**Background**

Teaching and research laboratories boil liquids in 1000 mL round-bottom flasks for distillation, reflux and extraction, often for hours. They need an electric heating mantle: a bench heater that cradles one flask and warms it evenly, without a flame or a liquid bath. The flask's neck is clamped to a stand.

**Goals**

- Take an ISO 4797 flask, 131 mm across, with no bare metal within 5 mm of the glass.
- Give 350 W (+5/−10%) at 230 V, 50 Hz, continuously, with a heating surface good for 450 °C.
- Let the user set heat steplessly by hand, with at most 0.1 N·m. The control survives 0.2 N·m at its ends. Off disconnects both mains conductors.
- Show separately that the unit is on and that it is heating.
- Keep a whole flask's contents, spilt into the heater, away from all terminals and controls.
- Shut down if left on empty, and stay off until reset by hand. Never shut down under a boiling flask.

**Constraints**

- At most 300 mm wide, 320 mm deep without its cord, 220 mm high, and 3.5 kg.
- Carries 30 N in the heater; stands on a 10° slope.
- Sides below 60 °C in a 25 °C room, with a flask boiling.
- Rooms of 5 to 40 °C; wiped with water or 70% ethanol.
- Detachable cord with an IEC 60320 C13 connector; fuses changed from outside.
- Earthed, to IEC 61010-1 and IEC 61010-2-010.
- 4,000 a year, at a middle price.
- The maker is a laboratory equipment firm with machining, sheet metal, finishing and assembly shops. Its suppliers cover castings, plastics, rubber, glass, technical textiles, ceramics, wire goods, electronics and printing.

**Design reasoning**

**What the flask asks for**

1. *Loads.* A full flask weighs about 13 N, so the 30 N limit leaves about 17 N for a light push on it. The harder cases are thermal and wet: a surface at 450 °C, an empty heater left at full power, and a litre of solvent running through live parts.

2. *Current.* 350 W at 230 V is 1.5 A. That is small enough for a switched potentiometer and a single triac.

**A soft seat for glass**

3. *Nest.* A rigid cup has to be bored larger than the flask, so it touches at a few spots and heats the glass unevenly. I choose a bowl crocheted from E-glass yarn, 2 mm thick, which gives under the flask and bears 550 °C. Its ribs stand at a radius of 66 mm, 0.5 mm outside the glass. The cavity is 77 mm deep below the brim, so the flask sinks in past its widest part.

4. *Element.* 13 m of Ø0.35 nickel-chromium wire has about 153 Ω hot, so it gives 230²/153 = 346 W. The surface load is 346 W over π × 0.035 × 1300 = 143 cm², or 2.4 W/cm². The wire runs in a Ø2 glass-braid sleeve under an earthed stainless screen. It is laid double from the bottom, so both ends finish at the rim and no lead crosses the hot bowl.

**Keeping the heat in**

5. *Blanket.* With a conductivity of about 0.08 W/m·K and 290 K across it (I estimate 425 °C at the element's back and 135 °C at the pan), a half-sphere from 71 to 91 mm radius loses 2π × 0.08 × 290/(1/0.071 − 1/0.091) = 47 W. A 10 mm blanket would lose 84 W. A 30 mm one would save only 12 W more and widen the top by 20 mm. I take 20 mm of needled silicate-fibre felt.

6. *Hanging the heater.* Pillars from the floor would put base, rim and cover into the tolerance on how hard the nest is clamped. Instead a pan hangs under the shell's top on four M4 weld studs. Only the shell, the 6 mm steatite spacers, the pan and the soft parts in it then set the clamping: the lip sinks 0.9 mm into the soft brim. A Ø3 wire hoop sewn to the brim cannot pass under the lip. The spacers also keep the hot pan off the painted top. The price is that the shell must be filled upside down.

**Where a spilt litre goes**

7. *Drain.* Up to its lead holes the pan holds 2/3 × π × 91³ − π × 91² × 5 mm³ = 1.45 L gross, so a closed pan could hold the spill. It would also keep solvent around a live element. So a 10 × 1 tube is welded into the lowest point and ends 4.6 mm below the base's floor, 5.9 mm above the bench. The floor's Ø14 hole leaves 2 mm around it. Board and terminal block stand on opposite sides of the tube.

8. *Leads.* They leave through two steatite bushes high in the pan's wall. If the drain is blocked, the contents of a broken flask still stay below them.

**Steady heat from one knob**

9. *Control.* A variable transformer of this rating weighs 2 to 3 kg and would break the mass limit. A cycling regulator sends full-power bursts, which make a flask bump. I use triac phase control on a 110 × 80 mm board. The knob's first 30° closes a two-pole switch, and the other 240° sets the heat. A red lamp lies across the switched supply, a green one across the element.

10. *Left on empty.* A capillary cut-out opens at 550 °C and is reset by hand at the rear. Its bulb is sewn across the element's back. It breaks the live ahead of the triac, so it also works when the triac fails shorted.

**Housing**

11. *Two drawn pans.* Shell and base are 1 mm DC01 steel. The base, 257 mm across, carries all controls. The shell's skirt, 260 mm across, overlaps it by 8.5 mm so that drips fall outside. The shell's step bears on the base's rim after settling by up to 0.6 mm, which is left for paint and scatter; the Ø4.2 holes for its M3 screws just allow that. The opening is Ø150, and Ø146 at the turned lip.

12. *Feet.* Three never rock, but the line between two of them would lie only 57.5 mm from the axis. A downward push of about 29 × 57.5/49.5 = 34 N on the top's front edge would then tip the heater, and so would about 29 × 57.5/97 = 17 N on the end of the knob. I take four on the same circle, one of them below the knob: tipping it takes 29 × 115/39.3 = 85 N on the end of the knob and 29 × 81.3/25.7 = 92 N on the top's edge between two feet. The line between two feet lies 81.3 mm from the axis, so with the centre of gravity no higher than the 198 mm top it stands to atan(81.3/198) = 22°. With a modulus of about 4 N/mm², which I assume for the rubber, each foot yields 0.15 mm under its 7 N, so all four stay down where one spot of the bench lies up to 4 × 0.15 = 0.6 mm low.

**Making 4,000 a year**

- Base and shell: deep drawn, pierced afterwards, powder coated with studs and earth contacts masked. Drawing suits the shell's well and the base's flat for the inlet.
- Pan: spun, as it is plainly round; drilled in a jig, and zinc plated with its sawn tube.
- Nest: crocheted, then drawn onto a former, on which the sleeved wire is wound and sewn.
- Blanket: a darted disc pressed over a former and trimmed.
- Lead bushes: pressed and fired, with loose fits.
- Knob: phenolic, compression moulded on a turned brass insert that holds the set screw's thread.
- Feet: compression moulded EPDM. Label: die-cut PET film.
- Hoop: one turn of stainless wire. Control board: FR4 with copper on one side. Heat sink: a folded aluminium channel.
- Bought: lamps, switched potentiometer, C14 inlet with fuse drawer, two 2.5 A fuses, cord set, cut-out, triac, terminal block, ring terminals, sleeving, spacers, clips and fasteners.

**Assembly**

1. Weld the studs and coat the housing; press nuts and standoffs into the base; fit label and feet.
2. Fit the base's earth lugs, inlet, fuses, lamps, potentiometer, board, terminal block and clips, and wire them.
3. Set the bushes in the pan and thread the cut-out's bulb through bush and blanket.
4. Sew element, hoop and bulb to the nest; tack on the blanket.
5. Lay the shell on its top beside the base. Add spacers, heater and pan, tighten four nuts, and fit the shell's earth lugs.
6. Fit the cut-out's head in the base and connect the leads, whose loops reach that far.
7. Turn the shell over, guide the drain through the floor, and drive three screws.
8. Fit knob and cord; test power, earth and insulation.

**Check against the brief**

- Flask and bare metal: met. The lip stays 7.5 mm from a centred flask, and 6.5 mm after 0.5 mm of play each at the ribs and the studs. The element's screen is 3.5 mm away, but covered by the knit.
- 350 W: not yet shown. The nominal 346 W lies within 315 to 367.5 W, but the wire's tolerance and the triac's firing delay at full setting have still to be worked out.
- 450 °C surface: to be tested; the yarn bears 550 °C.
- Stepless heat, two-pole off, two indications: met.
- Knob torque, 0.1 and 0.2 N·m: to be tested on the bought potentiometer.
- Spill: to be tested. If the flask stays seated it displaces over half a litre, and safety then rests on the drain: at most about 0.9 L fits below the lead holes. If a litre poured in quickly gets that high, the pan needs a second drain.
- Empty shutdown: not met. I estimate 570 °C at the bulb when empty, only 20 K above the trip point, and 480 °C at most when boiling on high mains. On mains 10% low, with 0.81 of the power, the empty heater brings the bulb to (570 + 273) × 0.81^0.25 − 273 = 527 °C at most and stays switched on; a trip point between 480 and 527 °C would leave too little for the cut-out's tolerance and my guesses. Before release the bulb must move into a gap between the element's turns, against the knit and low in the bowl, where a boiling flask cools it more. The trip point must then be chosen from temperatures measured there, boiling on high mains and empty on low, and must keep the yarn below its 550 °C. The turns lie only 0.24 mm apart and the bulb is 3 mm thick, so how the doubled cord makes room for it without leaving a cold strip has still to be worked out. The model doesn't have this change yet: its bulb lies across the element's back.
- Sides below 60 °C: to be tested. 47 W through the half-sphere and about 5 W through the blanket's rim, over 0.16 m² at 10 W/m²·K, give 33 K, so about 58 °C. That is a mean; the shell beside the pan will be warmer and may pass 60 °C. If so, blanket, pan and shell must widen: 30 mm of felt takes 12/(0.16 × 10) = 7.5 K off the mean. The lip will be hotter.
- Size: met, 260 wide, 286 deep over knob and rear screw, 198 high, of 300, 320 and 220 mm.
- Mass: met, about 3.0 of 3.5 kg: shell, base and pan make 2.3 kg, the rest about 0.7 kg.
- 30 N in the heater: met by the steel. With the heater's own weight it is about 40 N, or 10 N per stud. Pulling 8.5 mm from the wall on some 20 mm of the 1 mm top, that gives 6 × 10 × 8.5/20 = 26 N/mm²; DC01 yields at 140 or more. The flask puts 30/(π × 66²) N/mm² = 2.2 kPa on the blanket; how far this settles when hot is to be tested.
- 10° slope: met. It tips at 22°, and to stay put the rubber feet need a friction coefficient of only tan 10° = 0.18.
- C13 cord, outside fuses: met.
- Room range and wiping: to be tested.
- Earthing and standards: to be tested.
- Middle price: not costed.

Trade-offs I accept: the knob sets power, not temperature. The nest suits one flask size. The blanket soaks up part of a spill, so the unit must be dried and tested afterwards.

design.py (build123d, millimetres) builds the pieces and their assembly, and ends with product, the parts list, where each made piece names the folder of its shop programs. Its other words: bodies: what moves as one, the first standing still; joins: how the copies of a body hold; joints: a tree, each at 0 in the pose drawn; after: joints that move first; holds_by: the pair that keeps a setting, or hand, or load; flexible: thin and springy; cables: drawn only; order: each copy with the way it comes from, and how far; show: about six seconds of the product at work; comes_out: pulls right out; along: threaded on before the wire is fixed; in_place: wound, tied or threaded where it sits; carries: the load of its use; yearly: how many are made in a year; spec: the ratings, loads, sizes and flows of such a product. Part 1 of 2:

FILE: design.py
"""Heating mantle for a 1000 mL round flask: 230 V, 350 W, stepless phase control."""
from math import atan2, cos, degrees, pi, radians, sin, sqrt, tan

from build123d import *


# Housing; heights are above the bench, angles go round from the front
SHEET = 1.0
HEIGHT, TOP_R, TOP_ROUND = 198, 107, 4
OPENING_R, LIP_DEPTH, LIP_ROUND, LIP_TURN = 75, 8, 3, 2
SKIRT_R, SKIRT_Z, STEP_Z, STEP_WIDE, STEP_HIGH, STEP_ROUND = 130, 69, 78, 2.5, 2.5, 3
BASE_R, BASE_Z, BASE_ROUND, RIM_Z = 128.5, 10.5, 6, 77.5
THIRDS = (-60, 60, 180)  # screws that hold the shell
QUARTERS = (0, 90, 180, 270)  # feet, the first below the knob
SCREW_Z, TRUSS_HEAD, FOOT_R = 72.5, (6.9, 1.9), 115
FOOT_D, FOOT_TIP_D, FOOT_WEB = 15, 13.5, 4
FLAT_Y, FLAT_TOP, FLAT_RAMP = 126, 60, 6  # seat of the inlet
CLEAR, WIDE_CLEAR = 3.4, 4.2  # for M3 screws; the wide hole takes up the scatter of drawn and bent pieces
CLINCH_HOLE, CLINCH_D = 4.2, 6.3  # self-clinching M3 nuts and standoffs
STUD_D, STUD_L, STUD_FOOT = 4, 12, (5.5, 0.8)  # M4 weld studs

# Front panel
FILM, LABEL_ARC, LABEL_H, LABEL_CORNER = 0.3, 90, 47, 2.5
PANEL_Z, LAMP_ANGLE = 42.5, 22.5
BEZEL_D, BEZEL_H, LENS_D, LAMP_THREAD, LAMP_L, LAMP_NUT = 15, 8, 12.5, 10, 20, (14, 3)
KNOB_D, KNOB_H, KNOB_GAP, SKIRT_H, CONE_H = 25, 24, 1.5, 2.5, 6
GRIP_D, GRIP_END_D, FACETS, FACET_DEPTH, POINTER_W, POINTER_H = 19, 16.5, 7, 0.6, 3.5, 20
RECESS_D, RECESS_H, INSERT_D, INSERT_L, BORE_D, BORE_L, SET_Z = 16, 3.5, 12.2, 16, 6.1, 12, 7
SHAFT_D, SHAFT_FLAT, SHAFT_L, BUSH_D, BUSH_L, PEG_AT = 6, 1.5, 17.5, 8, 5.5, 9.5
POT_NUT, POT_WASHER = (11, 2), (12, 0.5)
SET_D, SET_L, SET_CLEAR, TRAVEL, CLICK = 3, 6, 3.2, 270, 30

# Nest: takes the ISO 4797 round flask of 1000 mL, 131 across
FLASK_D, NEST_DEPTH, SHOULDER = 131, 77, 6
ROWS, ROW_PITCH, RIB_R, RIB_H, STITCH_PITCH, STITCH_W, STITCH_DEPTH = 17, 6.5, 2.4, 1, 4, 1.9, 0.7
KNIT, BRIM_R, HEM_H, HEM_ROUND, RING_WIRE = 2, 86, 4, 1.6, 3
NEST_R = FLASK_D / 2 + 0.5 + RIB_H
NIP = 0.9  # of the lip in the soft brim
BRIM_Z = HEIGHT - LIP_DEPTH + NIP
NEST_Z = BRIM_Z - NEST_DEPTH + NEST_R - RIB_H  # centre of the bowl
RING_R = BRIM_R - HEM_ROUND

# Element: 13 m of 80/20 nickel-chromium wire, 153 ohms when hot, sleeved to a limp cord
WIRE, CORD_D, FIRST_TURN, TURNS, ELEMENT_TO = 0.35, 2, 4, 48, 88  # degrees up from the bowl's bottom
BED_R = NEST_R + KNIT + CORD_D

# Insulation and its support, a pan that hangs under the shell's top and leads spills down its drain
BLANKET, FLANGE_R, FLANGE_ROUND = 20, 105, 3
HANGERS, HANGER_R, HANGER_HOLE, SPACER = (45, 135, 225, 315), 98.5, 5, (9, 6, 6)
DRAIN_D, DRAIN_BORE, DRAIN_L, DRAIN_HOLE = 10, 8, 83, 14
LEAD_ANGLES = (264, 244)  # the tails; the cut-out's capillary and the screen's earth wire
TUBE_D, TUBE_L, TUBE_BORE, TUBE_HOLE, COLLAR_D, COLLAR_H = 9.4, 5, 5.4, 10, 15, 3
PAN_R = BED_R + BLANKET
PAN_Z = NEST_Z - PAN_R

# Electrics
VOLTS, WATTS = 230, 350
INLET_Z, INLET_CUT, INLET_PITCH, INLET_FLANGE = 39, (27.4, 31.4), 36, 3
PINS = [(-7, 2), (7, 2), (0, 6)]  # IEC 60320 C14, live, neutral, earth: 4 x 2, 14 apart, earth 4 off
MOUTH_Y, MOUTH_DEPTH, DRAWER_Y, FUSES_Z = 4, 17, -10, (4.5, 12)
EARTH_AT, SHELL_EARTH_ANGLE, SHELL_EARTH_Z = (-40, 80), 222, 102
CUTOUT_ANGLE, CUTOUT_BODY, BULB_D, BULB_FROM, BULB_ARC = 232, (36, 30, 24), 3, 20, 54
BLOCK_XY, CLIPS, CLIP_BORE, CLIP_T, CLIP_REACH = (-52, 22), [(-28, 55, 0), (-28, -50, 0), (-84, 14, 90)], 4.8, 1.2, 8
BOARD, BOARD_T, BOARD_X, STANDOFF_L = (110, 80), 1.6, 60, 8
BOARD_HOLES = [(x * 49, y * 34) for x in (-1, 1) for y in (-1, 1)]
HEADER_PITCH, HEADER_HOLE = 7.92, 1.7  # latching JST VH headers: place of pad 1, angle
HEADERS = {"J1": (-29, 24, 90), "J2": (29, 24, 90), "J3": (-40, 24, 90), "J4": (40, 24, 90), "J5": (-4, 24, 0), "RV1": (-43, -8, 90)}
TRIAC_PINS_Y, TRIAC_HOLE_Y, TRIAC_PITCH = -8, -27, 5.08
SINK_W, SINK_L, SINK_H, SINK_T = 40, 24, 25, 1.5

FLOOR_Z = BASE_Z + SHEET
CEILING_Z = HEIGHT - SHEET
FLANGE_Z = CEILING_Z - SPACER[1]
PANEL_R = BASE_R + FILM
CONE_R = SKIRT_R - STEP_WIDE
CONE_ANGLE = degrees(atan2(CONE_R - TOP_R, HEIGHT - STEP_Z - STEP_HIGH))
UP = (Align.CENTER, Align.CENTER, Align.MIN)
DOWN = (Align.CENTER, Align.CENTER, Align.MAX)
CUT = Mode.SUBTRACT
FLIP = Rot(180, 0, 0)


def on_wall(angle, r, z):
    """A place on the round wall: its z points outward, its y up."""
    return Rot(0, 0, angle) * Pos(0, -r, z) * Rot(90, 0, 0)


def inside_wall(width):
    """The radius at which a flat face of this width bears inside the base's wall."""
    return sqrt((BASE_R - SHEET) ** 2 - (width / 2) ** 2)


def header_pad(name, pin):
    x, y, angle = HEADERS[name]
    return Pos(x, y) * Rot(0, 0, angle) * Pos((pin - 1) * HEADER_PITCH, 0)


def round_corners(sketch, *corners):
    """Rounds the sketch's corner nearest to each (x, y, radius)."""
    for x, y, radius in corners:
        fillet(sketch.vertices().sort_by_distance((x, y, 0))[0], radius)


KNOB_AT = on_wall(0, PANEL_R + KNOB_GAP, PANEL_Z)
POT_AT = on_wall(0, inside_wall(12), PANEL_Z)
LAMPS_AT = [on_wall(a, PANEL_R, PANEL_Z) for a in (-LAMP_ANGLE, LAMP_ANGLE)]
INLET_AT = on_wall(180, FLAT_Y, INLET_Z)
FEET_AT = [Rot(0, 0, a) * Pos(0, -FOOT_R, BASE_Z) for a in QUARTERS]
EARTH_R = CONE_R - (SHELL_EARTH_Z - STEP_Z - STEP_HIGH) * tan(radians(CONE_ANGLE))
STUDS_AT = [Pos(*EARTH_AT, FLOOR_Z), on_wall(SHELL_EARTH_ANGLE, EARTH_R, SHELL_EARTH_Z) * Rot(180 - CONE_ANGLE, 0, 0) * Pos(0, 0, SHEET)]
HANGERS_AT = [Rot(0, 0, a) * Pos(0, -HANGER_R, CEILING_Z) * FLIP for a in HANGERS]
LEADS_AT = [on_wall(a, sqrt(PAN_R**2 - (COLLAR_D / 2) ** 2), NEST_Z) for a in LEAD_ANGLES]
BOARD_AT = Pos(BOARD_X, 0, BASE_Z + STANDOFF_L) * Rot(0, 0, 90)
STANDOFFS_AT = [BOARD_AT * Pos(*at, -STANDOFF_L) for at in BOARD_HOLES]
TERMINALS_AT = Pos(*BLOCK_XY, FLOOR_Z) * Rot(0, 0, 90)
CLIPS_AT = [Pos(x, y, FLOOR_Z) * Rot(0, 0, a) for x, y, a in CLIPS]
FLOOR_NUTS_AT = [place * Pos(0, 0, -SHEET) * FLIP for place in (TERMINALS_AT, *CLIPS_AT)]

# Round holes pierced after drawing: place on the outer face, diameter
SHELL_HOLES = [(on_wall(a, SKIRT_R, SCREW_Z), WIDE_CLEAR) for a in THIRDS]
BASE_HOLES = [
    *((on_wall(a, BASE_R, SCREW_Z), CLINCH_HOLE) for a in THIRDS),
    *((on_wall(a, BASE_R, PANEL_Z), LAMP_THREAD + 0.4) for a in (-LAMP_ANGLE, LAMP_ANGLE, CUTOUT_ANGLE)),
    (on_wall(0, BASE_R, PANEL_Z), BUSH_D + 0.4),
    (on_wall(0, BASE_R, PANEL_Z - PEG_AT), CLEAR),
    *((INLET_AT * Pos(x * INLET_PITCH / 2, 0), CLEAR) for x in (-1, 1)),
    *((place, CLINCH_HOLE) for place in (*FEET_AT, *STANDOFFS_AT, *FLOOR_NUTS_AT)),
    (Pos(0, 0, BASE_Z), DRAIN_HOLE),
]
PAN_HOLES = [*((place, TUBE_HOLE) for place in LEADS_AT), *((place * Pos(0, 0, SPACER[1]), HANGER_HOLE) for place in HANGERS_AT)]
LABEL_HOLES = [(-LAMP_ANGLE, LAMP_THREAD + 1), (0, POT_WASHER[0] + 1.5), (LAMP_ANGLE, LAMP_THREAD + 1)]


def shell_form(inset=0.0):
    """All that lies within the shell's outer face, or this far inside it."""
    lip_z, low = HEIGHT - LIP_DEPTH + SHEET, SKIRT_Z - 20
    corners = [(SKIRT_R, STEP_Z, STEP_ROUND), (CONE_R, STEP_Z + STEP_HIGH, STEP_ROUND), (TOP_R, HEIGHT, TOP_ROUND),
               (OPENING_R + 0.5, HEIGHT, LIP_ROUND), (OPENING_R, lip_z, LIP_TURN)]
    with BuildPart() as form:
        with BuildSketch(Plane.XZ) as section:
            Polygon((-10, low), (SKIRT_R, low), *(c[:2] for c in corners), (-10, lip_z), align=None)
            round_corners(section, *corners)
            if inset:
                offset(amount=-inset)
            split(bisect_by=Plane.YZ)
        revolve(axis=Axis.Z)
    return form.part


def make_shell():
    with BuildPart() as shell:
        add(shell_form())
        add(shell_form(SHEET), mode=CUT)
        split(bisect_by=Plane.XY.offset(SKIRT_Z))
        Cylinder(OPENING_R - LIP_TURN, 2 * HEIGHT, mode=CUT)
        for place, d in SHELL_HOLES:
            with Locations(place):
                Cylinder(d / 2, 4, mode=CUT)
    return shell.part


def base_form(inset=0.0):
    """All that lies within the base's outer face, or this far inside it."""
    top, low, flat = RIM_Z + 20, BASE_Z + inset, FLAT_Y - inset
    with BuildPart() as form:
        with Locations((0, 0, low)):
            Cylinder(BASE_R - inset, top - low, align=UP)
        fillet(form.edges().group_by(Axis.Z)[0], BASE_ROUND - inset)
        with BuildSketch(Plane.YZ) as side:
            Polygon((-200, low - 1), (flat, low - 1), (flat, FLAT_TOP), (flat + FLAT_RAMP, FLAT_TOP + 2 * FLAT_RAMP),
                    (flat + FLAT_RAMP, top), (-200, top), align=None)
            round_corners(side, (flat, low - 1, BASE_ROUND - inset), (flat, FLAT_TOP, 4 + inset))
        extrude(amount=200, both=True, mode=Mode.INTERSECT)
    return form.part


def make_base():
    with BuildPart() as base:
        add(base_form())
        add(base_form(SHEET), mode=CUT)
        split(bisect_by=Plane.XY.offset(RIM_Z), keep=Keep.BOTTOM)
        for d in {d for _, d in BASE_HOLES}:
            with Locations(*(place for place, size in BASE_HOLES if size == d)):
                Cylinder(d / 2, 4, mode=CUT)
        with Locations(INLET_AT):
            Box(*INLET_CUT, 4, mode=CUT)
    return base.part


def make_label():
    """Self-adhesive front film, without its print."""
    with BuildPart() as label:
        with BuildSketch(Plane.YZ.rotated((0, 0, -LABEL_ARC / 2))):
            with Locations((-BASE_R - FILM / 2, 0)):
                Rectangle(FILM, LABEL_H)
        revolve(axis=Axis.Z, revolution_arc=LABEL_ARC)
        fillet([e for e in label.edges() if e.length < 2 * FILM], LABEL_CORNER)
        for angle, d in LABEL_HOLES:
            with Locations(on_wall(angle, BASE_R, 0)):
                Cylinder(d / 2, 4, mode=CUT)
    return label.part


def make_foot():
    with BuildPart() as foot:
        Cone(FOOT_TIP_D / 2, FOOT_D / 2, BASE_Z, align=DOWN)
        fillet(foot.edges().group_by(Axis.Z)[0], 1)
        with Locations((0, 0, -FOOT_WEB)):
            Cone(3.9, 3.6, BASE_Z - FOOT_WEB, align=DOWN, mode=CUT)
        Hole(CLEAR / 2)
    return foot.part


def knob_body():
    """Skirt, faceted grip and pointer rib."""
    with BuildPart() as knob:
        with BuildSketch(Plane.XZ) as section:
            Polygon((0, 0), (KNOB_D / 2, 0), (KNOB_D / 2 - 0.1, SKIRT_H), (GRIP_D / 2, CONE_H), (GRIP_END_D / 2, KNOB_H), (0, KNOB_H), align=None)
            round_corners(section, (GRIP_END_D / 2, KNOB_H, 0.5), (KNOB_D / 2, SKIRT_H, 0.5))
        revolve(axis=Axis.Z)
        with BuildPart(mode=Mode.PRIVATE) as facet:
            with BuildSketch(Plane.XZ):
                Polygon((GRIP_D / 2 - FACET_DEPTH, CONE_H), (KNOB_D, CONE_H), (KNOB_D, KNOB_H), (GRIP_END_D / 2 - FACET_DEPTH, KNOB_H), align=None)
            extrude(amount=5, both=True)
        with PolarLocations(0, FACETS, start_angle=-90):
            add(facet.part, mode=CUT)
        with BuildPart(mode=Mode.PRIVATE) as rib:
            with BuildSketch(Plane.XY.offset(SKIRT_H - 0.5)):
                with Locations((0, KNOB_D / 4 - 0.1)):
                    RectangleRounded(POINTER_W + 0.6, KNOB_D / 2 - 0.2, 1)
            with BuildSketch(Plane.XY.offset(POINTER_H)):
                with Locations((0, GRIP_D / 4)):
                    RectangleRounded(POINTER_W - 0.6, GRIP_D / 2 + 1, 1)
            loft()
        add(rib.part)
    return knob.part


def knob_recess():
    """Room for the potentiometer's nut"""
    with BuildPart() as recess:
        Cone(RECESS_D / 2 + 0.2, RECESS_D / 2, RECESS_H, align=UP)
    return recess.part


def make_knob():
    """Phenolic knob, moulded round its insert."""
    with BuildPart() as knob:
        add(knob_body())
        add(knob_recess(), mode=CUT)
        with Locations((0, 0, RECESS_H)):
            Cylinder(INSERT_D / 2, INSERT_L, align=UP, mode=CUT)
        with Locations(Pos(0, 0, RECESS_H + SET_Z) * Rot(90, 0, 0)):
            Cylinder(SET_CLEAR / 2, KNOB_D, align=UP, mode=CUT)
    return knob.part


def make_insert():
    """Knurled brass bush with the set screw's M3 thread"""
    with BuildPart() as insert:
        Cylinder(INSERT_D / 2, INSERT_L, align=UP)
        with BuildSketch(Plane.XZ):
            Polygon((0, 0), (BORE_D / 2 + 0.4, 0), (BORE_D / 2, 0.4), (BORE_D / 2, BORE_L), (0, BORE_L + 0.3 * BORE_D), align=None)
        revolve(axis=Axis.Z, mode=CUT)
        with Locations(Pos(0, 0, SET_Z) * Rot(90, 0, 0)):
            Cylinder(SET_D / 2, INSERT_D, align=UP, mode=CUT)
    return insert.part


def nest_line():
    """The nest's face about the bowl's centre: up from the bottom, over the shoulder and out along the brim."""
    top = BRIM_Z - NEST_Z
    with BuildLine(mode=Mode.PRIVATE) as line:
        CenterArc((0, 0), NEST_R, -90, 90)
        FilletPolyline((NEST_R, 0), (NEST_R, top), (BRIM_R, top), radius=SHOULDER)
    return line.wire()


def knit_rows(first, sunk):
    """A point of each row in the section, sunk so far behind the nest's face, from under the lip down."""
    line = nest_line()
    lip = line.length - (BRIM_R - OPENING_R + LIP_TURN)
    runs = [(lip - (k + first) * ROW_PITCH) / line.length for k in range(ROWS)]
    return [line @ u + (line % u).rotate(Axis.Z, -90) * sunk for u in runs]


def nest_room(beyond, rib_r, rib_sunk):
    """The room in and above the nest, widened by beyond, less a round rib along each row."""
    line = nest_line()
    with BuildPart() as room:
        with BuildSketch(Plane.XZ) as section:
            with BuildLine():
                add(line)
                Polyline(line @ 1, (BRIM_R, 30), (0, 30), line @ 0)
            make_face()
            round_corners(section, (BRIM_R, BRIM_Z - NEST_Z, HEM_ROUND))
            if beyond:
                offset(amount=beyond)
                split(bisect_by=Plane.YZ)
            with Locations(*knit_rows(0.5, rib_sunk)):
                Circle(rib_r, mode=CUT)
        revolve(axis=Axis.Z)
    return room.part


def nest_former():
    return nest_room(0, RIB_R, RIB_R - RIB_H)


def stitch():
    with BuildPart() as hole:
        with BuildSketch(Plane.XY.offset(-0.1)):
            Rectangle(STITCH_W, STITCH_W)
        extrude(amount=STITCH_DEPTH + 0.1, taper=30)
    return hole.part


def stitch_places():
    """The middle of each stitch hole, its z into the knit."""
    places = []
    for at, deeper in zip(knit_rows(1, 0), knit_rows(1, 1)):
        first = Plane((at.X, 0, at.Y), x_dir=(0, 1, 0), z_dir=(deeper.X - at.X, 0, deeper.Y - at.Y)).location
        count = round(2 * pi * at.X / STITCH_PITCH)
        places += [Rot(0, 0, 360 * (k + 0.5) / count) * first for k in range(count)]
    return places


def make_nest():
    """Bowl crocheted from E-glass yarn, with a hem round its brim; its rows are drawn as ribs and its open stitches as pits"""
    hole, places = stitch(), stitch_places()
    with BuildPart() as nest:
        add(nest_room(KNIT, 1.1, KNIT + 0.1))
        add(nest_former(), mode=CUT)
        split(bisect_by=Plane.XY.offset(BRIM_Z - NEST_Z + HEM_H), keep=Keep.BOTTOM)
        with Locations(*places):
            add(hole, mode=CUT)
    return nest.part


def make_ring():
    """Wire hoop, butted and sewn to the brim: it keeps the nest from being pulled out under the lip"""
    with BuildPart() as ring:
        Torus(RING_R, RING_WIRE / 2)
    return ring.part


def cord_points():
    """Where the cord crosses the xz plane, left and right in turn. It is laid double from an S at the bottom, so both ends lie at the rim."""
    r, pitch = BED_R - CORD_D / 2, radians(ELEMENT_TO / TURNS)
    rows = [*((-1) ** k * k for k in range(TURNS - 1, FIRST_TURN - 1, -1)), 0, *(-(-1) ** k * k for k in range(FIRST_TURN, TURNS + 1))]
    return [Vector(r * sin(row * pitch), 0, -r * cos(row * pitch)) for row in rows]


def cord(d, bore=0.0):
    points = cord_points()
    with BuildPart() as part:
        with BuildLine() as spiral:
            for k, (a, b) in enumerate(zip(points, points[1:])):
                TangentArc(a, b, tangent=(0, -(-1) ** k, 0))
        with BuildSketch(Plane(points[0], z_dir=(0, -1, 0))):
            Circle(d / 2)
            if bore:
                Circle(bore / 2, mode=CUT)
        sweep(path=spiral.wire())
    return part.part


def make_element():
    """Resistance wire, as it lies in its sleeve on the nest's back"""
    return cord(WIRE)


def make_sleeve():
    """Two layers of glass braid under an earthed braid of stainless wire"""
    return cord(CORD_D, WIRE)


def bowl_form(radius, top):
    """All that lies within this radius of the bowl's centre, and straight above it."""
    with BuildPart() as form:
        with BuildSketch(Plane.XZ):
            with BuildLine():
                arc = CenterArc((0, NEST_Z), radius, -90, 90)
                Polyline(arc @ 1, (radius, top), (0, top), arc @ 0)
            make_face()
        revolve(axis=Axis.Z)
    return form.part


def make_insulation():
    """Soft, porous blanket packed between element and pan; the bulb and the bushes bed into it, and the leads are pushed through"""
    with BuildPart() as blanket:
        add(bowl_form(PAN_R, BRIM_Z - KNIT))
        add(bowl_form(BED_R, BRIM_Z), mode=CUT)
    return blanket.part


def pan_line():
    """The pan's inner face, from its axis to the edge of its flange."""
    with BuildLine(mode=Mode.PRIVATE) as line:
        CenterArc((0, NEST_Z), PAN_R, -90, 90)
        FilletPolyline((PAN_R, NEST_Z), (PAN_R, FLANGE_Z), (FLANGE_R, FLANGE_Z), radius=FLANGE_ROUND)
    return line.wire()


def make_support():
    """Earthed pan that carries insulation and flask, and keeps spills from the wiring"""
    with BuildPart() as support:
        with BuildSketch(Plane.XZ):
            with BuildLine():
                add(pan_line())
                offset(amount=SHEET, side=Side.RIGHT)
            make_face()
        revolve(axis=Axis.Z)
        for place, d in [*PAN_HOLES, (Pos(0, 0, PAN_Z), DRAIN_D)]:
            with Locations(place):
                Cylinder(d / 2, 5, mode=CUT)
    return support.part


def make_drain():
    """Leads a spill from the pan's lowest point out through the base's floor"""
    return make_round(DRAIN_D, DRAIN_L, DRAIN_BORE)


def make_bush():
    """Steatite lead-through high in the pan's wall; its collar also keys the insulation against turning"""
    with BuildPart() as bush:
        Cylinder(TUBE_D / 2, TUBE_L, align=UP)
        chamfer(bush.edges().group_by(Axis.Z)[-1], 0.5)
        Cylinder(COLLAR_D / 2, COLLAR_H, align=DOWN)
        Hole(TUBE_BORE / 2)
    return bush.part


def make_board():
    """Triac phase control with its mains filter"""
    with BuildPart() as board:
        with BuildSketch():
            Rectangle(*BOARD)
            with Locations(*BOARD_HOLES, (0, TRIAC_HOLE_Y)):
                Circle(1.6, mode=CUT)
            with Locations(*(header_pad(name, pin) for name in HEADERS for pin in (1, 2))):
                Circle(HEADER_HOLE / 2, mode=CUT)
        extrude(amount=BOARD_T)
    return board.part


def make_sink():
    """Aluminium channel under the triac"""
    x = (SINK_W - SINK_T) / 2
    with BuildPart() as sink:
        with BuildSketch(Plane.XZ):
            with BuildLine():
                FilletPolyline((-x, SINK_H), (-x, SINK_T / 2), (x, SINK_T / 2), (x, SINK_H), radius=1.5 * SINK_T)
            trace(line_width=SINK_T)
        extrude(amount=SINK_L / 2, both=True)
        Hole(CLEAR / 2)
    return sink.part


# Bought parts

def make_screw(length, head_d=5.6, head_h=2.4, d=3):
    """Screw with a cross recess; the head is that of ISO 7045 unless it is given."""
    with BuildPart() as screw:
        Cylinder(head_d / 2, head_h, align=UP)
        fillet(screw.edges().group_by(Axis.Z)[-1], 0.7 * head_h)
        Cylinder(d / 2, length, align=DOWN)
        with BuildSketch(Plane.XY.offset(head_h)):
            Rectangle(d, d / 4)
            Rectangle(d / 4, d)
        extrude(amount=-head_h / 2, mode=CUT)
    return screw.part


def make_set_screw():
    with BuildPart() as screw:
        Cylinder(SET_D / 2, SET_L, align=DOWN)
        with BuildSketch():
            RegularPolygon(0.75, 6, major_radius=False)
        extrude(amount=-2, mode=CUT)
    return screw.part


def make_nut(d, flats, high):
    with BuildPart() as nut:
        with BuildSketch():
            RegularPolygon(flats / 2, 6, major_radius=False, rotation=30)
            Circle(d / 2, mode=CUT)
        extrude(amount=high)
    return nut.part


def make_clinch():
    """Self-clinching M3 nut."""
    with BuildPart() as nut:
        Cylinder(CLINCH_D / 2, 1.5, align=UP)
        Cylinder(CLINCH_HOLE / 2, 0.9, align=DOWN)
        Hole(1.5)
    return nut.part


def make_round(d, length, bore=0.0):
    """A tube, standoff, spacer, washer or fuse."""
    with BuildPart() as part:
        Cylinder(d / 2, length, align=UP)
        if bore:
            Hole(bore / 2)
    return part.part


def make_stud():
    """ISO 13918 weld stud with its flange."""
    with BuildPart() as stud:
        Cylinder(STUD_D / 2, STUD_L, align=UP)
        Cylinder(STUD_FOOT[0] / 2, STUD_FOOT[1], align=UP)
    return stud.part


def make_clip():
    """Nylon P-clip that grips up to three wires"""
    with BuildPart() as clip:
        with BuildSketch(Plane.XZ):
            with Locations((-4.5, 0)):
                Rectangle(4.5 + CLIP_REACH, 2 * CLIP_T, align=(Align.MIN, Align.MIN))
            with Locations((CLIP_REACH, CLIP_BORE / 2 + CLIP_T)):
                Circle(CLIP_BORE / 2 + CLIP_T)
                Circle(CLIP_BORE / 2, mode=CUT)
        extrude(amount=4.5, both=True)
        Hole(CLEAR / 2)
    return clip.part


def make_lug():
    with BuildPart() as lug:
        with BuildSketch():
            Circle(4)
            Rectangle(12, 3.6, align=(Align.MIN, Align.CENTER))
            Circle(2.15, mode=CUT)
        extrude(amount=0.8)
        with Locations(Pos(8, 0, 1.8) * Rot(0, 90, 0)):
            Cylinder(1.9, 7, align=UP)
    return lug.part


def make_lamp():
    """Neon indicator's chrome body with its two solder lugs."""
    with BuildPart() as lamp:
        Cylinder(BEZEL_D / 2, BEZEL_H, align=UP)
        fillet(lamp.edges().group_by(Axis.Z)[-1], 0.5)
        Cylinder(LAMP_THREAD / 2, LAMP_L, align=DOWN)
        with Locations((0, 0, BEZEL_H)):
            Hole(LENS_D / 2, 3)
        with Locations((-2.5, 0, -LAMP_L), (2.5, 0, -LAMP_L)):
            Box(0.5, 2.8, 7, align=DOWN)
    return lamp.part


def make_lens():
    with BuildPart() as lens:
        Cylinder(LENS_D / 2, 3.3, align=UP)
        fillet(lens.edges().group_by(Axis.Z)[-1], 1)
        Cylinder(LENS_D / 4 + 0.5, 3.8, align=UP)
        fillet(lens.edges().group_by(Axis.Z)[-1], 0.4)
    return lens.part


POT_LUGS = [(5, 17, -7), (0, 17, -7), (-5, 17, -7)]  # 1, wiper, 3: clockwise, the wiper runs toward lug 3
SWITCH_LUGS = [(x, y, -29) for y in (4, -4) for x in (-5, 5)]  # live in and out, neutral in and out


def make_pot():
    """24 mm potentiometer with a two-pole rotary mains switch behind it"""
    with BuildPart() as pot:
        Cylinder(BUSH_D / 2, BUSH_L, align=UP)
        Cylinder(6, 1, align=DOWN)
        with Locations((0, 0, -1)):
            Cylinder(12, 12, align=DOWN)
            Cylinder(10, 22, align=DOWN)
        with Locations((0, -PEG_AT, -1)):
            Cylinder(1.4, 2, align=UP)
        with Locations(*POT_LUGS):
            Box(2.5, 8, 0.5, align=(Align.CENTER, Align.MAX, Align.CENTER))
        with Locations(*SWITCH_LUGS):
            Box(0.5, 3, 6, align=UP)
        with Locations((0, 0, -8)):
            Cylinder(SHAFT_D / 2 + 0.03, 20, align=UP, mode=CUT)
    return pot.part


def make_shaft():
    with BuildPart() as shaft:
        with Locations((0, 0, -8)):
            Cylinder(SHAFT_D / 2, 8 + SHAFT_L, align=UP)
        with Locations((0, -SHAFT_FLAT, SHAFT_L)):
            Box(SHAFT_D, SHAFT_D, 9, align=(Align.CENTER, Align.MAX, Align.MAX), mode=CUT)
    return shaft.part


def coupler_outline(wide, high):
    """The six-sided outline of the IEC 60320 C13 and C14 couplers."""
    with BuildSketch(mode=Mode.PRIVATE) as outline:
        with Locations((0, MOUTH_Y)):
            Rectangle(wide, high)
        chamfer(outline.vertices().group_by(Axis.Y)[-1], 4.5)
    return outline.sketch


def make_inlet():
    """IEC 60320 C14 inlet with a bay for two fuses"""
    floor = INLET_FLANGE - MOUTH_DEPTH
    with BuildPart() as inlet:
        with BuildSketch():
            RectangleRounded(44, 34, 4)
            with GridLocations(INLET_PITCH, 0, 2, 1):
                Circle(CLEAR / 2, mode=CUT)
        extrude(amount=INLET_FLANGE)
        Box(INLET_CUT[0] - 0.4, INLET_CUT[1] - 0.4, 19, align=DOWN)
        with BuildSketch(Plane.XY.offset(floor)):
            add(coupler_outline(24.2, 16.2))
            with Locations((0, DRAWER_Y)):
                Rectangle(24.2, 8.2)
        extrude(amount=MOUTH_DEPTH, mode=CUT)
        for (x, y), length in zip(PINS, (12, 12, 15)):
            with Locations((x, y, floor)):
                Box(2, 4, length, align=UP)
            with Locations((x, y, -19)):
                Box(0.8, 4.8, 8, align=DOWN)
    return inlet.part


def make_drawer():
    with BuildPart() as drawer:
        Box(24, 8, MOUTH_DEPTH, align=UP)
        with Locations(*((0, 0, z) for z in FUSES_Z)):
            Cylinder(2.52, 20.2, rotation=(0, 90, 0), mode=CUT)
            Box(20.2, 4, 4.4, align=(Align.CENTER, Align.MIN, Align.CENTER), mode=CUT)
    return drawer.part


def make_connector():
    """IEC 60320 C13 connector of the cord set"""
    with BuildPart() as connector:
        with BuildSketch():
            add(coupler_outline(23.6, 15.6))
            with Locations(*PINS):
                Rectangle(2, 4.4, mode=CUT)
        extrude(amount=MOUTH_DEPTH + 1)
        with Locations((0, MOUTH_Y, MOUTH_DEPTH + 1)):
            Box(26, 20, 26, align=UP)
            fillet(connector.edges(Select.LAST).filter_by(Axis.Z).group_by(SortBy.LENGTH)[-1], 4)
            Cone(8, 4.5, 44, align=UP)
    return connector.part


def make_plug():
    """CEE 7/7 plug: pins 4.8 across, 19 apart"""
    with BuildPart() as plug:
        Cylinder(18.5, 18, align=DOWN)
        Cone(15, 5, 35, align=UP)
        with Locations((-9.5, 0, -18), (9.5, 0, -18)):
            Cylinder(2.4, 19, align=DOWN)
    return plug.part


CUTOUT_TABS = [(x, -6, -2 - CUTOUT_BODY[2] - 8) for x in (-8, 8)]


def make_cutout():
    """Switch head of the capillary cut-out; its reset button stands out of the rear wall"""
    with BuildPart() as cutout:
        Cylinder(LAMP_THREAD / 2, 6, align=UP)
        Cylinder(2, 9, align=UP)
        Cylinder(7, 2, align=DOWN)
        with Locations((0, 0, -2)):
            Box(*CUTOUT_BODY, align=DOWN)
        with Locations(*CUTOUT_TABS):
            Box(0.8, 6.3, 8, align=UP)
    return cutout.part


def make_bulb():
    """The cut-out's bulb, curved to lie across the back of the element's turns"""
    with BuildPart() as bulb:
        with BuildSketch(Plane.XZ):
            with Locations((0, -BED_R - BULB_D / 2)):
                Circle(BULB_D / 2)
        revolve(axis=-Axis.X, revolution_arc=BULB_ARC)
    return bulb.part


def make_block():
    """Two-way porcelain terminal block"""
    with BuildPart() as block:
        Box(26, 19, 15, align=UP)
        with Locations((0, 0, 15)):
            CounterBoreHole(CLEAR / 2, 3.2, 11)
            with GridLocations(16, 10, 2, 2):
                Hole(2.2, 4)
        with Locations(*(Pos(x, y, 6) * Rot(90, 0, 0) for x in (-8, 8) for y in (-9.5, 9.5))):
            Cylinder(1.8, 6, mode=CUT)
    return block.part


def make_triac():
    """TO-220 with an insulated tab, lying flat, its legs spread and bent down"""
    reach = TRIAC_PINS_Y - TRIAC_HOLE_Y
    with BuildPart() as triac:
        with Locations((0, 5, 0)):
            Box(10.2, 15.6, 1.3, align=UP)
        with Locations((0, 8.3, 0)):
            Box(10.2, 9, 4.5, align=UP)
        Hole(1.85)
        with BuildSketch(Plane.XY.offset(2.4)):
            with BuildLine():
                for k in (-1, 0, 1):
                    Line((k * 2.54, 12), (k * TRIAC_PITCH, reach))
            trace(line_width=0.8)
        extrude(amount=0.5)
        with Locations(*((k * TRIAC_PITCH, reach, 2.9) for k in (-1, 0, 1))):
            Cylinder(0.45, 2.9 + SINK_T, align=DOWN)
    return triac.part

INSERT_AT = KNOB_AT * Pos(0, 0, RECESS_H)
MOUTH_AT = INLET_AT * Pos(0, 0, INLET_FLANGE - MOUTH_DEPTH)
CUTOUT_AT = on_wall(CUTOUT_ANGLE, inside_wall(14), PANEL_Z)
BULB_AT = Pos(0, 0, NEST_Z) * Rot(0, 0, LEAD_ANGLES[1]) * Rot(-BULB_FROM, 0, 0)
SINK_AT = BOARD_AT * Pos(0, TRIAC_HOLE_Y, BOARD_T)
PLUG_AT = Pos(40, 215, 18.5) * Rot(0, -90, 0) * Rot(0, 0, 90)
WASHER_T, LUG_T, NUT_T, WAVE_T = 0.8, 0.8, 3.2, 0.5
LUGS_AT = [place * Pos(0, 0, STUD_FOOT[1] + WASHER_T + k * (WASHER_T + LUG_T + NUT_T)) * Rot(0, 0, 180 * k) for place in STUDS_AT for k in (0, 1)]
HUNG_AT = [place * Pos(0, 0, SPACER[1] + SHEET + WASHER_T) for place in HANGERS_AT]

if __name__ == "__main__":
    screw, clinch = {length: make_screw(length) for length in (6, 8, 10)}, make_clinch()
    foot, bush, lamp, lens, lug = make_foot(), make_bush(), make_lamp(), make_lens(), make_lug()
    stud, clip, nut = make_stud(), make_clip(), make_nut(STUD_D, 7, NUT_T)
    assembly = Compound(children=[
        Location() * make_base(),  # Base-1
        Location() * make_shell(),  # Shell-1
        Pos(0, 0, PANEL_Z) * make_label(),  # Label-1
        *[place * foot for place in FEET_AT],  # Foot
        KNOB_AT * make_knob(),  # Knob-1
        INSERT_AT * make_insert(),  # Knob insert-1
        Pos(0, 0, NEST_Z) * make_nest(),  # Nest-1
        Pos(0, 0, BRIM_Z + RING_WIRE / 2) * make_ring(),  # Nest ring-1
        Pos(0, 0, NEST_Z) * make_element(),  # Element-1
        Pos(0, 0, NEST_Z) * make_sleeve(),  # Element sleeve-1
        Location() * make_insulation(),  # Insulation-1
        *[place * bush for place in LEADS_AT],  # Lead bush
        Location() * make_support(),  # Support-1
        Pos(0, 0, PAN_Z - DRAIN_L) * make_drain(),  # Drain-1
        BOARD_AT * make_board(),  # Control board-1
        SINK_AT * make_sink(),  # Heat sink-1
        SINK_AT * Pos(0, 0, SINK_T) * make_triac(),  # Triac-1
        LAMPS_AT[0] * lamp,  # Power lamp-1
        LAMPS_AT[0] * Pos(0, 0, BEZEL_H - 3) * lens,  # Power lamp lens-1
        LAMPS_AT[1] * lamp,  # Heat lamp-1
        LAMPS_AT[1] * Pos(0, 0, BEZEL_H - 3) * lens,  # Heat lamp lens-1
        *[on_wall(a, inside_wall(LAMP_NUT[0]), PANEL_Z) * FLIP * make_nut(LAMP_THREAD, *LAMP_NUT) for a in (-LAMP_ANGLE, LAMP_ANGLE)],  # Lamp nut
        POT_AT * make_pot(),  # Potentiometer-1
        POT_AT * make_shaft(),  # Potentiometer shaft-1
        on_wall(0, BASE_R, PANEL_Z) * make_round(*POT_WASHER, BUSH_D + 0.2),  # Bush washer-1
        on_wall(0, BASE_R + POT_WASHER[1], PANEL_Z) * make_nut(BUSH_D, *POT_NUT),  # Bush nut-1
        INSERT_AT * Pos(0, -SHAFT_FLAT - SET_L, SET_Z) * Rot(90, 0, 0) * make_set_screw(),  # Set screw-1
        INLET_AT * make_inlet(),  # Inlet-1
        MOUTH_AT * Pos(0, DRAWER_Y) * make_drawer(),  # Fuse drawer-1
        *[MOUTH_AT * Pos(-10, DRAWER_Y, z) * Rot(0, 90, 0) * make_round(5, 20) for z in FUSES_Z],  # Fuse
        MOUTH_AT * make_connector(),  # Connector-1
        PLUG_AT * make_plug(),  # Mains plug-1
        CUTOUT_AT * make_cutout(),  # Cut-out-1
        on_wall(CUTOUT_ANGLE, BASE_R, PANEL_Z) * make_nut(LAMP_THREAD, *LAMP_NUT),  # Cut-out nut-1
        BULB_AT * make_bulb(),  # Cut-out bulb-1
        TERMINALS_AT * make_block(),  # Terminal block-1
        *[on_wall(a, SKIRT_R, SCREW_Z) * make_screw(6, *TRUSS_HEAD) for a in THIRDS],  # Shell screw
        *[on_wall(a, inside_wall(CLINCH_D), SCREW_Z) * FLIP * clinch for a in THIRDS],  # Wall nut
        *[place * FLIP * Pos(0, 0, FOOT_WEB) * screw[8] for place in FEET_AT],  # Foot screw, thread lock
        *[place * Pos(0, 0, SHEET) * clinch for place in FEET_AT],  # Foot nut
        *[place * stud for place in HANGERS_AT],  # Support stud
        *[place * make_round(*SPACER) for place in HANGERS_AT],  # Spacer
        *[place * nut for place in HUNG_AT],  # Support nut
        *[place * clinch for place in FLOOR_NUTS_AT],  # Floor nut
        *[place * clip for place in CLIPS_AT],  # Cable clip
        *[place * Pos(0, 0, 2 * CLIP_T) * screw[6] for place in CLIPS_AT],  # Clip screw
        *[INLET_AT * Pos(x * INLET_PITCH / 2, 0, INLET_FLANGE) * screw[10] for x in (-1, 1)],  # Inlet screw
        *[INLET_AT * Pos(x * INLET_PITCH / 2, 0, -SHEET) * FLIP * make_nut(3, 5.5, 4) for x in (-1, 1)],  # Inlet nut
        TERMINALS_AT * Pos(0, 0, 4) * screw[8],  # Block screw-1
        *[place * make_round(CLINCH_HOLE, STANDOFF_L, 3) for place in STANDOFFS_AT],  # Standoff
        *[BOARD_AT * Pos(*at, BOARD_T) * screw[6] for at in BOARD_HOLES],  # Board screw
        SINK_AT * Pos(0, 0, -BOARD_T - WAVE_T) * FLIP * screw[8],  # Triac screw-1
        SINK_AT * Pos(0, 0, -BOARD_T - WAVE_T) * make_round(7, WAVE_T, 3.2),  # Wave washer-1
        SINK_AT * Pos(0, 0, SINK_T + 1.3) * Rot(0, 0, 30) * make_nut(3, 5.5, 2.4),  # Triac nut-1
        *[place * stud for place in STUDS_AT],  # Earth stud
        *[place * Pos(0, 0, -WASHER_T) * make_round(8, WASHER_T, 4.3) for place in (*LUGS_AT, *HUNG_AT)],  # Toothed washer
        *[place * lug for place in LUGS_AT],  # Earth lug
        *[place * Pos(0, 0, LUG_T) * nut for place in LUGS_AT],  # Earth nut
    ])


def spot(place, x=0, y=0, z=0):
    return [round(v, 2) for v in (place * Pos(x, y, z)).position]


def way(place, x=0, y=0, z=1):
    return [round(v, 4) for v in (place * Pos(x, y, z)).position - place.position]


def end(place, at, heading):
    """Where a wire leaves a terminal, and which way."""
    return spot(place, *at), way(place, *heading)


def pad(name, pin):
    """Each header takes a crimped, latching plug, which is left off"""
    return end(BOARD_AT * header_pad(name, pin), (0, 0, BOARD_T), ABOVE)


def clipped(clip, slot, along):
    """The way of one of three wires through a clip, forward or back along its axis."""
    turn = radians(120 * slot - 30)
    return [spot(CLIPS_AT[clip], CLIP_REACH + 1.28 * cos(turn), y * along, CLIP_BORE / 2 + CLIP_T + 1.28 * sin(turn)) for y in (-7, 0, 7)]


def led_out(bush, side):
    """The way of one of two leads out through a bush, and down outside the pan."""
    return [spot(LEADS_AT[bush], 1.2 * side, y, z) for y, z in ((0, -6), (0, 0), (0, TUBE_L + 1), (-7, 11), (-30, 12))]


def wire(colour, start, stop, *over, d=2.2, cover="rubber"):
    """Silicone wire, unless its cover is named, from one terminal over these points to another."""
    return {"d": d, "finish": f"{colour} {cover}",
            "through": [["frame", *start], *(["frame", list(at)] for at in over), ["frame", stop[0], [-v for v in stop[1]]]]}


def copies(piece, count):
    return [f"{piece}-{k + 1}" for k in range(count)]


def put(names, side, travel):
    return {"put": names if isinstance(names, list) else [names], "from": side, "travel": travel}


def thread(d, pitch, start, stop, male=True):
    return [{"male": male, "d": d, "pitch": pitch, "from": [0, 0, start], "to": [0, 0, stop]}]


ABOVE, BELOW, FRONT, REAR, INWARD = [0, 0, 1], [0, 0, -1], [0, -1, 0], [0, 1, 0], (0, 0, -1)
LIVE_TAB, NEUTRAL_TAB, EARTH_TAB = (end(INLET_AT, (x, y, -27), INWARD) for x, y in PINS)
SWITCH = [end(POT_AT, at, INWARD) for at in SWITCH_LUGS]
LUG_ENDS = [end(place, (15, 0, 1.8), (1, 0, 0)) for place in LUGS_AT]
POLES = {(x, y): end(TERMINALS_AT, (8 * x, 6.5 * y, 6), (0, y, 0)) for x in (-1, 1) for y in (-1, 1)}
WIRE_ENDS = [end(Pos(0, 0, NEST_Z), cord_points()[k], REAR) for k in (0, -1)]
SCREEN_END = end(Pos(0, 0, NEST_Z) * Rot(0, 0, LEAD_ANGLES[1]) * Rot(ELEMENT_TO * (2 / TURNS - 1), 0, 0), (0, 0, -BED_R), INWARD)
BULB_END = end(BULB_AT * Rot(-BULB_ARC, 0, 0), (0, 0, -BED_R - BULB_D / 2), FRONT)
PAINT = "#b3aba1 paint"
FOOT_SCREW, EARTHING = "Foot screw, thread lock", ("Toothed washer", "Earth lug", "Earth nut")
POT = "potentiometer 470k linear 2 W with two-pole rotary switch 250 V 4 A"
INLET = "IEC 60320 C14 inlet with two-pole fuse drawer 250 V 10 A"
OFF, ON, FULL = -TRAVEL / 2, CLICK - TRAVEL / 2, TRAVEL / 2
TURNING = {"grip": "Knob-1", "at": spot(KNOB_AT, 0, 0, POINTER_H - 3), "hold": "Base-1", "source": "usual for a switched potentiometer",
           "by": ["grease", "snap spring of the bought switch"]}
PLUGGING = {"grip": "Connector-1", "at": spot(MOUTH_AT, 13, MOUTH_Y, MOUTH_DEPTH + 14), "hold": "Base-1", "source": "usual for an appliance coupler",
            "by": ["sprung contacts of the bought connector"]}
RED, GREEN = (f"neon indicator lamp 230 V 0.2 W with resistor, {colour}" for colour in ("red", "green"))

product = {
    "name": "Laboratory heating mantle for a 1000 mL round flask",
    "yearly": 4000,
    "pieces": {
        "Base": {"folder": "base", "material": "steel DC01", "finish": PAINT},
        "Shell": {"folder": "shell", "material": "steel DC01", "finish": PAINT},
        "Label": {"folder": "label", "material": "PET", "finish": "#0062b8 plastic"},
        "Foot": {"folder": "foot", "material": "rubber EPDM", "finish": "black rubber"},
        "Knob": {"folder": "knob", "material": "bakelite", "finish": "black plastic"},
        "Knob insert": {"folder": "knob_insert", "material": "brass C360", "finish": "brass", "threads": [
            {"male": False, "d": SET_D, "pitch": 0.5, "from": [0, -INSERT_D / 2, SET_Z], "to": [0, -BORE_D / 2, SET_Z]}]},
        "Nest": {"folder": "nest", "material": "fabric", "finish": "#f0e6d8 fabric"},  # crocheted E-glass yarn
        "Nest ring": {"folder": "nest_ring", "material": "stainless steel 304", "finish": "stainless steel"},
        "Element": {"folder": "element", "material": "nichrome", "finish": "stainless steel", "flexible": True},
        "Element sleeve": {"bought": "double glass-braid sleeving 0.5 x 2 with stainless screen, 700 C, 13 m", "material": "fabric",
                           "finish": "#b8b8b4 fabric", "grams": 80},
        "Insulation": {"folder": "insulation", "material": "felt", "finish": "white felt"},  # needled silicate fibre, 1100 C
        "Lead bush": {"folder": "lead_bush", "material": "ceramic steatite", "finish": "white ceramic"},
        "Support": {"folder": "support", "material": "steel DC01", "finish": "zinc steel"},
        "Drain": {"folder": "drain", "material": "mild steel S235", "finish": "zinc steel"},
        "Control board": {"folder": "control_board", "material": "FR4", "finish": "green plastic"},
        "Heat sink": {"folder": "heat_sink", "material": "aluminium 5052-H32", "finish": "aluminium"},
        "Triac": {"bought": "triac BTA16-600B, TO-220 insulated tab", "finish": "black plastic", "grams": 2},
        "Power lamp": {"bought": RED, "finish": "chrome", "grams": 7, "threads": thread(LAMP_THREAD, 0.75, 0, -10)},
        "Power lamp lens": {"bought": RED, "finish": "#b0142a plastic", "grams": 0.5},
        "Heat lamp": {"bought": GREEN, "finish": "chrome", "grams": 7, "threads": thread(LAMP_THREAD, 0.75, 0, -10)},
        "Heat lamp lens": {"bought": GREEN, "finish": "#08805a plastic", "grams": 0.5},
        **{name: {"bought": "panel nut M10x0.75", "material": "brass", "finish": "nickel", "threads": thread(LAMP_THREAD, 0.75, 0, LAMP_NUT[1], False)}
           for name in ("Lamp nut", "Cut-out nut")},
        "Potentiometer": {"bought": POT, "finish": "zinc steel", "grams": 28, "threads": thread(BUSH_D, 0.75, 0, BUSH_L)},
        "Potentiometer shaft": {"bought": POT, "finish": "aluminium", "grams": 2},
        "Bush washer": {"bought": "panel washer 8.2 x 12 x 0.5", "material": "steel", "finish": "nickel"},
        "Bush nut": {"bought": "panel nut M8x0.75", "material": "brass", "finish": "nickel", "threads": thread(BUSH_D, 0.75, 0, POT_NUT[1], False)},
        "Set screw": {"bought": "ISO4026 M3x6"},
        "Inlet": {"bought": INLET, "finish": "black plastic", "grams": 16},
        "Fuse drawer": {"bought": INLET, "finish": "black plastic", "grams": 2},
        "Fuse": {"bought": "fuse 5 x 20 F 2.5 A 250 V", "finish": "nickel", "grams": 1},
        "Connector": {"bought": "cord set's IEC 60320 C13 connector 250 V 10 A", "finish": "black plastic", "grams": 35},
        "Mains plug": {"bought": "cord set's earthed mains plug CEE 7/7", "finish": "black plastic", "grams": 45},
        "Cut-out": {"bought": "capillary thermal cut-out 250 V 16 A, opens at 550 C, manual reset", "finish": "zinc steel", "grams": 55,
                    "threads": thread(LAMP_THREAD, 0.75, 0, 6)},
        "Cut-out bulb": {"bought": "cut-out's sensing bulb 3 x 70 on its capillary", "material": "stainless steel", "finish": "stainless steel", "grams": 4},
        "Cable clip": {"bought": "P-clip 4.8 for cables, PA66 V0", "material": "PA6", "finish": "white plastic"},
        "Spacer": {"bought": "steatite spacer 6 x 9 x 6", "material": "ceramic steatite", "finish": "white ceramic"},
        "Terminal block": {"bought": "porcelain terminal block, 2-way, 250 V 10 A", "material": "porcelain", "finish": "white ceramic", "grams": 20},
        "Shell screw": {"bought": "truss head screw JIS B 1111 M3x6", "material": "steel", "finish": "nickel", "threads": thread(3, 0.5, 0, -6)},
        **{name: {"bought": "ISO7045 M3x6", "finish": "nickel"} for name in ("Clip screw", "Board screw")},
        **{name: {"bought": "ISO7045 M3x8", "finish": "nickel"} for name in (FOOT_SCREW, "Block screw", "Triac screw")},
        **{name: {"bought": "CLINCH M3"} for name in ("Wall nut", "Foot nut", "Floor nut")},
        "Inlet screw": {"bought": "ISO7045 M3x10", "finish": "nickel"},
        "Inlet nut": {"bought": "ISO10511 M3"},
        "Standoff": {"bought": "STANDOFF M3x8"},
        "Wave washer": {"bought": "DIN137 M3"},
        "Triac nut": {"bought": "ISO4032 M3"},
        **{name: {"bought": "weld stud ISO 13918 PT M4x12 A2", "material": "stainless steel 304", "finish": "stainless steel",
                  "threads": thread(STUD_D, 0.7, STUD_FOOT[1], STUD_L)} for name in ("Earth stud", "Support stud")},
        "Toothed washer": {"bought": "toothed lock washer DIN 6798 M4", "material": "steel", "finish": "zinc steel"},  # drawn without its teeth
        "Earth lug": {"bought": "crimp ring terminal M4", "material": "copper", "finish": "tin"},
        **{name: {"bought": "ISO4032 M4"} for name in ("Earth nut", "Support nut")},
    },
    "bodies": {
        "frame": ["Base-1"],
        "knob": ["Knob-1", "Knob insert-1", "Set screw-1", "Potentiometer shaft-1"],
        "connector": ["Connector-1"],
        "drawer": ["Fuse drawer-1", *copies("Fuse", 2)],
    },
    "joins": [
        ["Label-1", "Base-1", "glue"],
        ["Knob-1", "Knob insert-1", "overmould"],
        ["Element sleeve-1", "Nest-1", "sew"],
        ["Cut-out bulb-1", "Element sleeve-1", "sew"],
        ["Insulation-1", "Nest-1", "sew"],  # tacked through the blanket with glass thread, at the brim and the bottom
        ["Nest ring-1", "Nest-1", "sew"],
        ["Triac-1", "Control board-1", "solder"],  # its legs pass through the board, and are drawn only to its face
        *([name, "Fuse drawer-1", "snap"] for name in copies("Fuse", 2)),
        ["Drain-1", "Support-1", "weld"],  # TIG, tight all round
        # Capacitor-discharge stud welds, which leave the outside unmarked
        ["Earth stud-1", "Base-1", "weld"],
        *([name, "Shell-1", "weld"] for name in ["Earth stud-2", *copies("Support stud", 4)]),
        # Self-clinching: the sheet flows into a groove under a toothed collar, neither of which is drawn
        *([name, "Base-1", "press"] for name in [*copies("Standoff", 4), *copies("Wall nut", 3), *copies("Foot nut", 4), *copies("Floor nut", 4)]),
    ],
    "joints": [
        {"name": "heat", "type": "hinge", "on": "frame", "moves": "knob", "at": spot(KNOB_AT), "axis": REAR,
         "range": [OFF, FULL], "holds_by": ["Potentiometer shaft-1", "Potentiometer-1"]},
        {"name": "unplug", "type": "slide", "on": "frame", "moves": "connector", "at": spot(MOUTH_AT, 0, MOUTH_Y), "axis": REAR,
         "range": [0, 40], "comes_out": True, "holds_by": ["Connector-1", "Inlet-1"]},
        {"name": "fuse", "type": "slide", "on": "frame", "moves": "drawer", "at": spot(MOUTH_AT, 0, DRAWER_Y), "axis": REAR,
         "range": [0, MOUTH_DEPTH], "comes_out": True, "after": {"unplug": 40}, "holds_by": ["Fuse drawer-1", "Inlet-1"]},
    ],
    "cables": [
        # The cord is 2 m long, and drawn short
        {"d": 6.5, "finish": "black rubber", "through": [
            ["connector", *end(MOUTH_AT, (0, MOUTH_Y, MOUTH_DEPTH + 45), (0, 0, 1))], ["frame", [-35, 260, 10]], ["frame", [-65, 235, 3.5]],
            ["frame", spot(PLUG_AT, 0, 0, 35), way(PLUG_AT, *INWARD)]]},
        # Live and neutral, each fused, through two clips to the switch's two poles, and on to the board
        wire("brown", LIVE_TAB, SWITCH[0], (-2, 82, 32), *clipped(0, 0, -1), *clipped(1, 0, -1), (-12, -76, 36)),
        wire("blue", NEUTRAL_TAB, SWITCH[2], (-14, 82, 30), *clipped(0, 2, -1), *clipped(1, 2, -1), (-13, -76, 27)),
        wire("brown", SWITCH[1], pad("J1", 1), (14, -72, 58), (35, -33, 58)),
        wire("blue", SWITCH[3], pad("J1", 2), (10, -72, 44), (26, -33, 54)),
        # The potentiometer's wiper and its clockwise end
        *(wire("yellow", end(POT_AT, POT_LUGS[pin], INWARD), pad("RV1", pin), (22 - 10 * pin, -92 + 5 * pin, 62), (74 - 8 * pin, -48, 56), d=1.6)
          for pin in (1, 2)),
        # Red lamp across the switched supply, green lamp across the element
        *(wire(colour, end(place, (x, 0, -LAMP_L - 7), INWARD), pad(name, pin), *((u - 4 * pin, v, w + 2 * pin) for u, v, w in over), d=1.6)
          for place, name, over in zip(LAMPS_AT, ("J3", "J4"), ([(-10, -66, 46), (32, -46, 56)], [(50, -60, 50), (56, -20, 54), (44, 34, 56)]))
          for colour, x, pin in (("brown", 2.5, 1), ("blue", -2.5, 2))),
        # The cut-out lies in the live, ahead of the triac and the green lamp
        *(wire("brown", pad("J5", pin), end(CUTOUT_AT, at, INWARD), (34, 8 * pin - 9, 53 + 3 * pin), (0, 28 + 6 * pin, 52), (-44, 26 + 12 * pin, 42))
          for pin, at in zip((1, 2), CUTOUT_TABS)),
        {"d": 1, "finish": "stainless steel", "through": [
            ["frame", *BULB_END], *(["frame", list(at)] for at in [*led_out(1, 1), (-92, 52, 100), (-72, 30, 72), (-92, 8, 62), (-108, 30, 66), (-96, 58, 74)]),
            ["frame", *end(CUTOUT_AT, (0, CUTOUT_BODY[1] / 2, -14), FRONT)]]},
        # Board to terminal block
        wire("brown", pad("J2", 1), POLES[1, -1], (33, 30, 54), (0, 32, 42), (-24, 31, 26)),
        wire("blue", pad("J2", 2), POLES[-1, -1], (25, 28, 50), (0, 24, 38), (-24, 16, 25)),
        # The element's tails: nickel wire in mica and glass braid, crimped on under the screen's ends; the crimps are left off
        # They hang in one loop, which lets the shell be laid beside the base
        *(wire("white", start, POLES[side, 1], *led_out(0, side), (-106, 4 + 2 * side, 105), (-90, -42 + 3 * side, 66), (-92, -56 + 3 * side, 36),
               (-110, -6 + 3 * side, 20), *clipped(2, 1 - side, -1), cover="fabric") for start, side in zip(WIRE_ENDS, (-1, 1))),
        # Protective earth: inlet to the base's stud, on to the shell's by the longest loop, and from there to the element's screen
        # The studs are masked from the paint, and the toothed washers of the four that carry the pan earth it
        wire("green", EARTH_TAB, LUG_ENDS[0], (-4, 84, 26)),
        wire("green", LUG_ENDS[1], LUG_ENDS[2], (-70, 66, 17), (-68, 40, 22), *clipped(2, 1, 1), (-114, 8, 28), (-100, -56, 44), (-92, -62, 74), (-112, 10, 92)),
        wire("green", SCREEN_END, LUG_ENDS[3], *led_out(1, -1), (-76, 74, 128), (-56, 96, 116), d=1.6, cover="fabric"),
    ],
    "order": [
        {"put": ["Base-1"]},
        put("Earth stud-1", ABOVE, 80),
        put([*copies("Standoff", 4), *copies("Floor nut", 4)], BELOW, 20),
        put(copies("Foot nut", 4), ABOVE, 80),
        *(put(name, way(on_wall(a, 0, 0), *INWARD), 15) for name, a in zip(copies("Wall nut", 3), THIRDS)),
        put("Label-1", FRONT, 30),
        put(copies("Foot", 4), BELOW, 15),
        put(copies(FOOT_SCREW, 4), BELOW, 20),
        *(put(f"{name}-{k}", ABOVE, 80) for k in (1, 2) for name in EARTHING),
        put("Inlet-1", REAR, 40),
        put(copies("Inlet screw", 2), REAR, 15),
        put(copies("Inlet nut", 2), FRONT, 15),
        {"group": "fuse", "steps": [{"put": ["Fuse drawer-1"]}, put(copies("Fuse", 2), ABOVE, 10)]},
        put("@fuse", REAR, 25),
        *(step for name, nut, place in zip(("Power lamp", "Heat lamp"), copies("Lamp nut", 2), LAMPS_AT)
          for step in (put([f"{name}-1", f"{name} lens-1"], way(place), 35), put(nut, way(place, *INWARD), 35))),
        put(["Potentiometer-1", "Potentiometer shaft-1"], REAR, 30),
        put("Bush washer-1", FRONT, 25),
        put("Bush nut-1", FRONT, 25),
        {"group": "controller", "steps": [
            {"put": ["Control board-1"]}, put("Heat sink-1", ABOVE, 10), put("Triac-1", ABOVE, 30),
            put("Wave washer-1", BELOW, 10), put("Triac screw-1", BELOW, 15), put("Triac nut-1", ABOVE, 30)]},
        put("@controller", ABOVE, 70),
        put(copies("Board screw", 4), ABOVE, 70),
        put(["Terminal block-1", *copies("Cable clip", 3)], ABOVE, 70),
        put(["Block screw-1", *copies("Clip screw", 3)], ABOVE, 70),
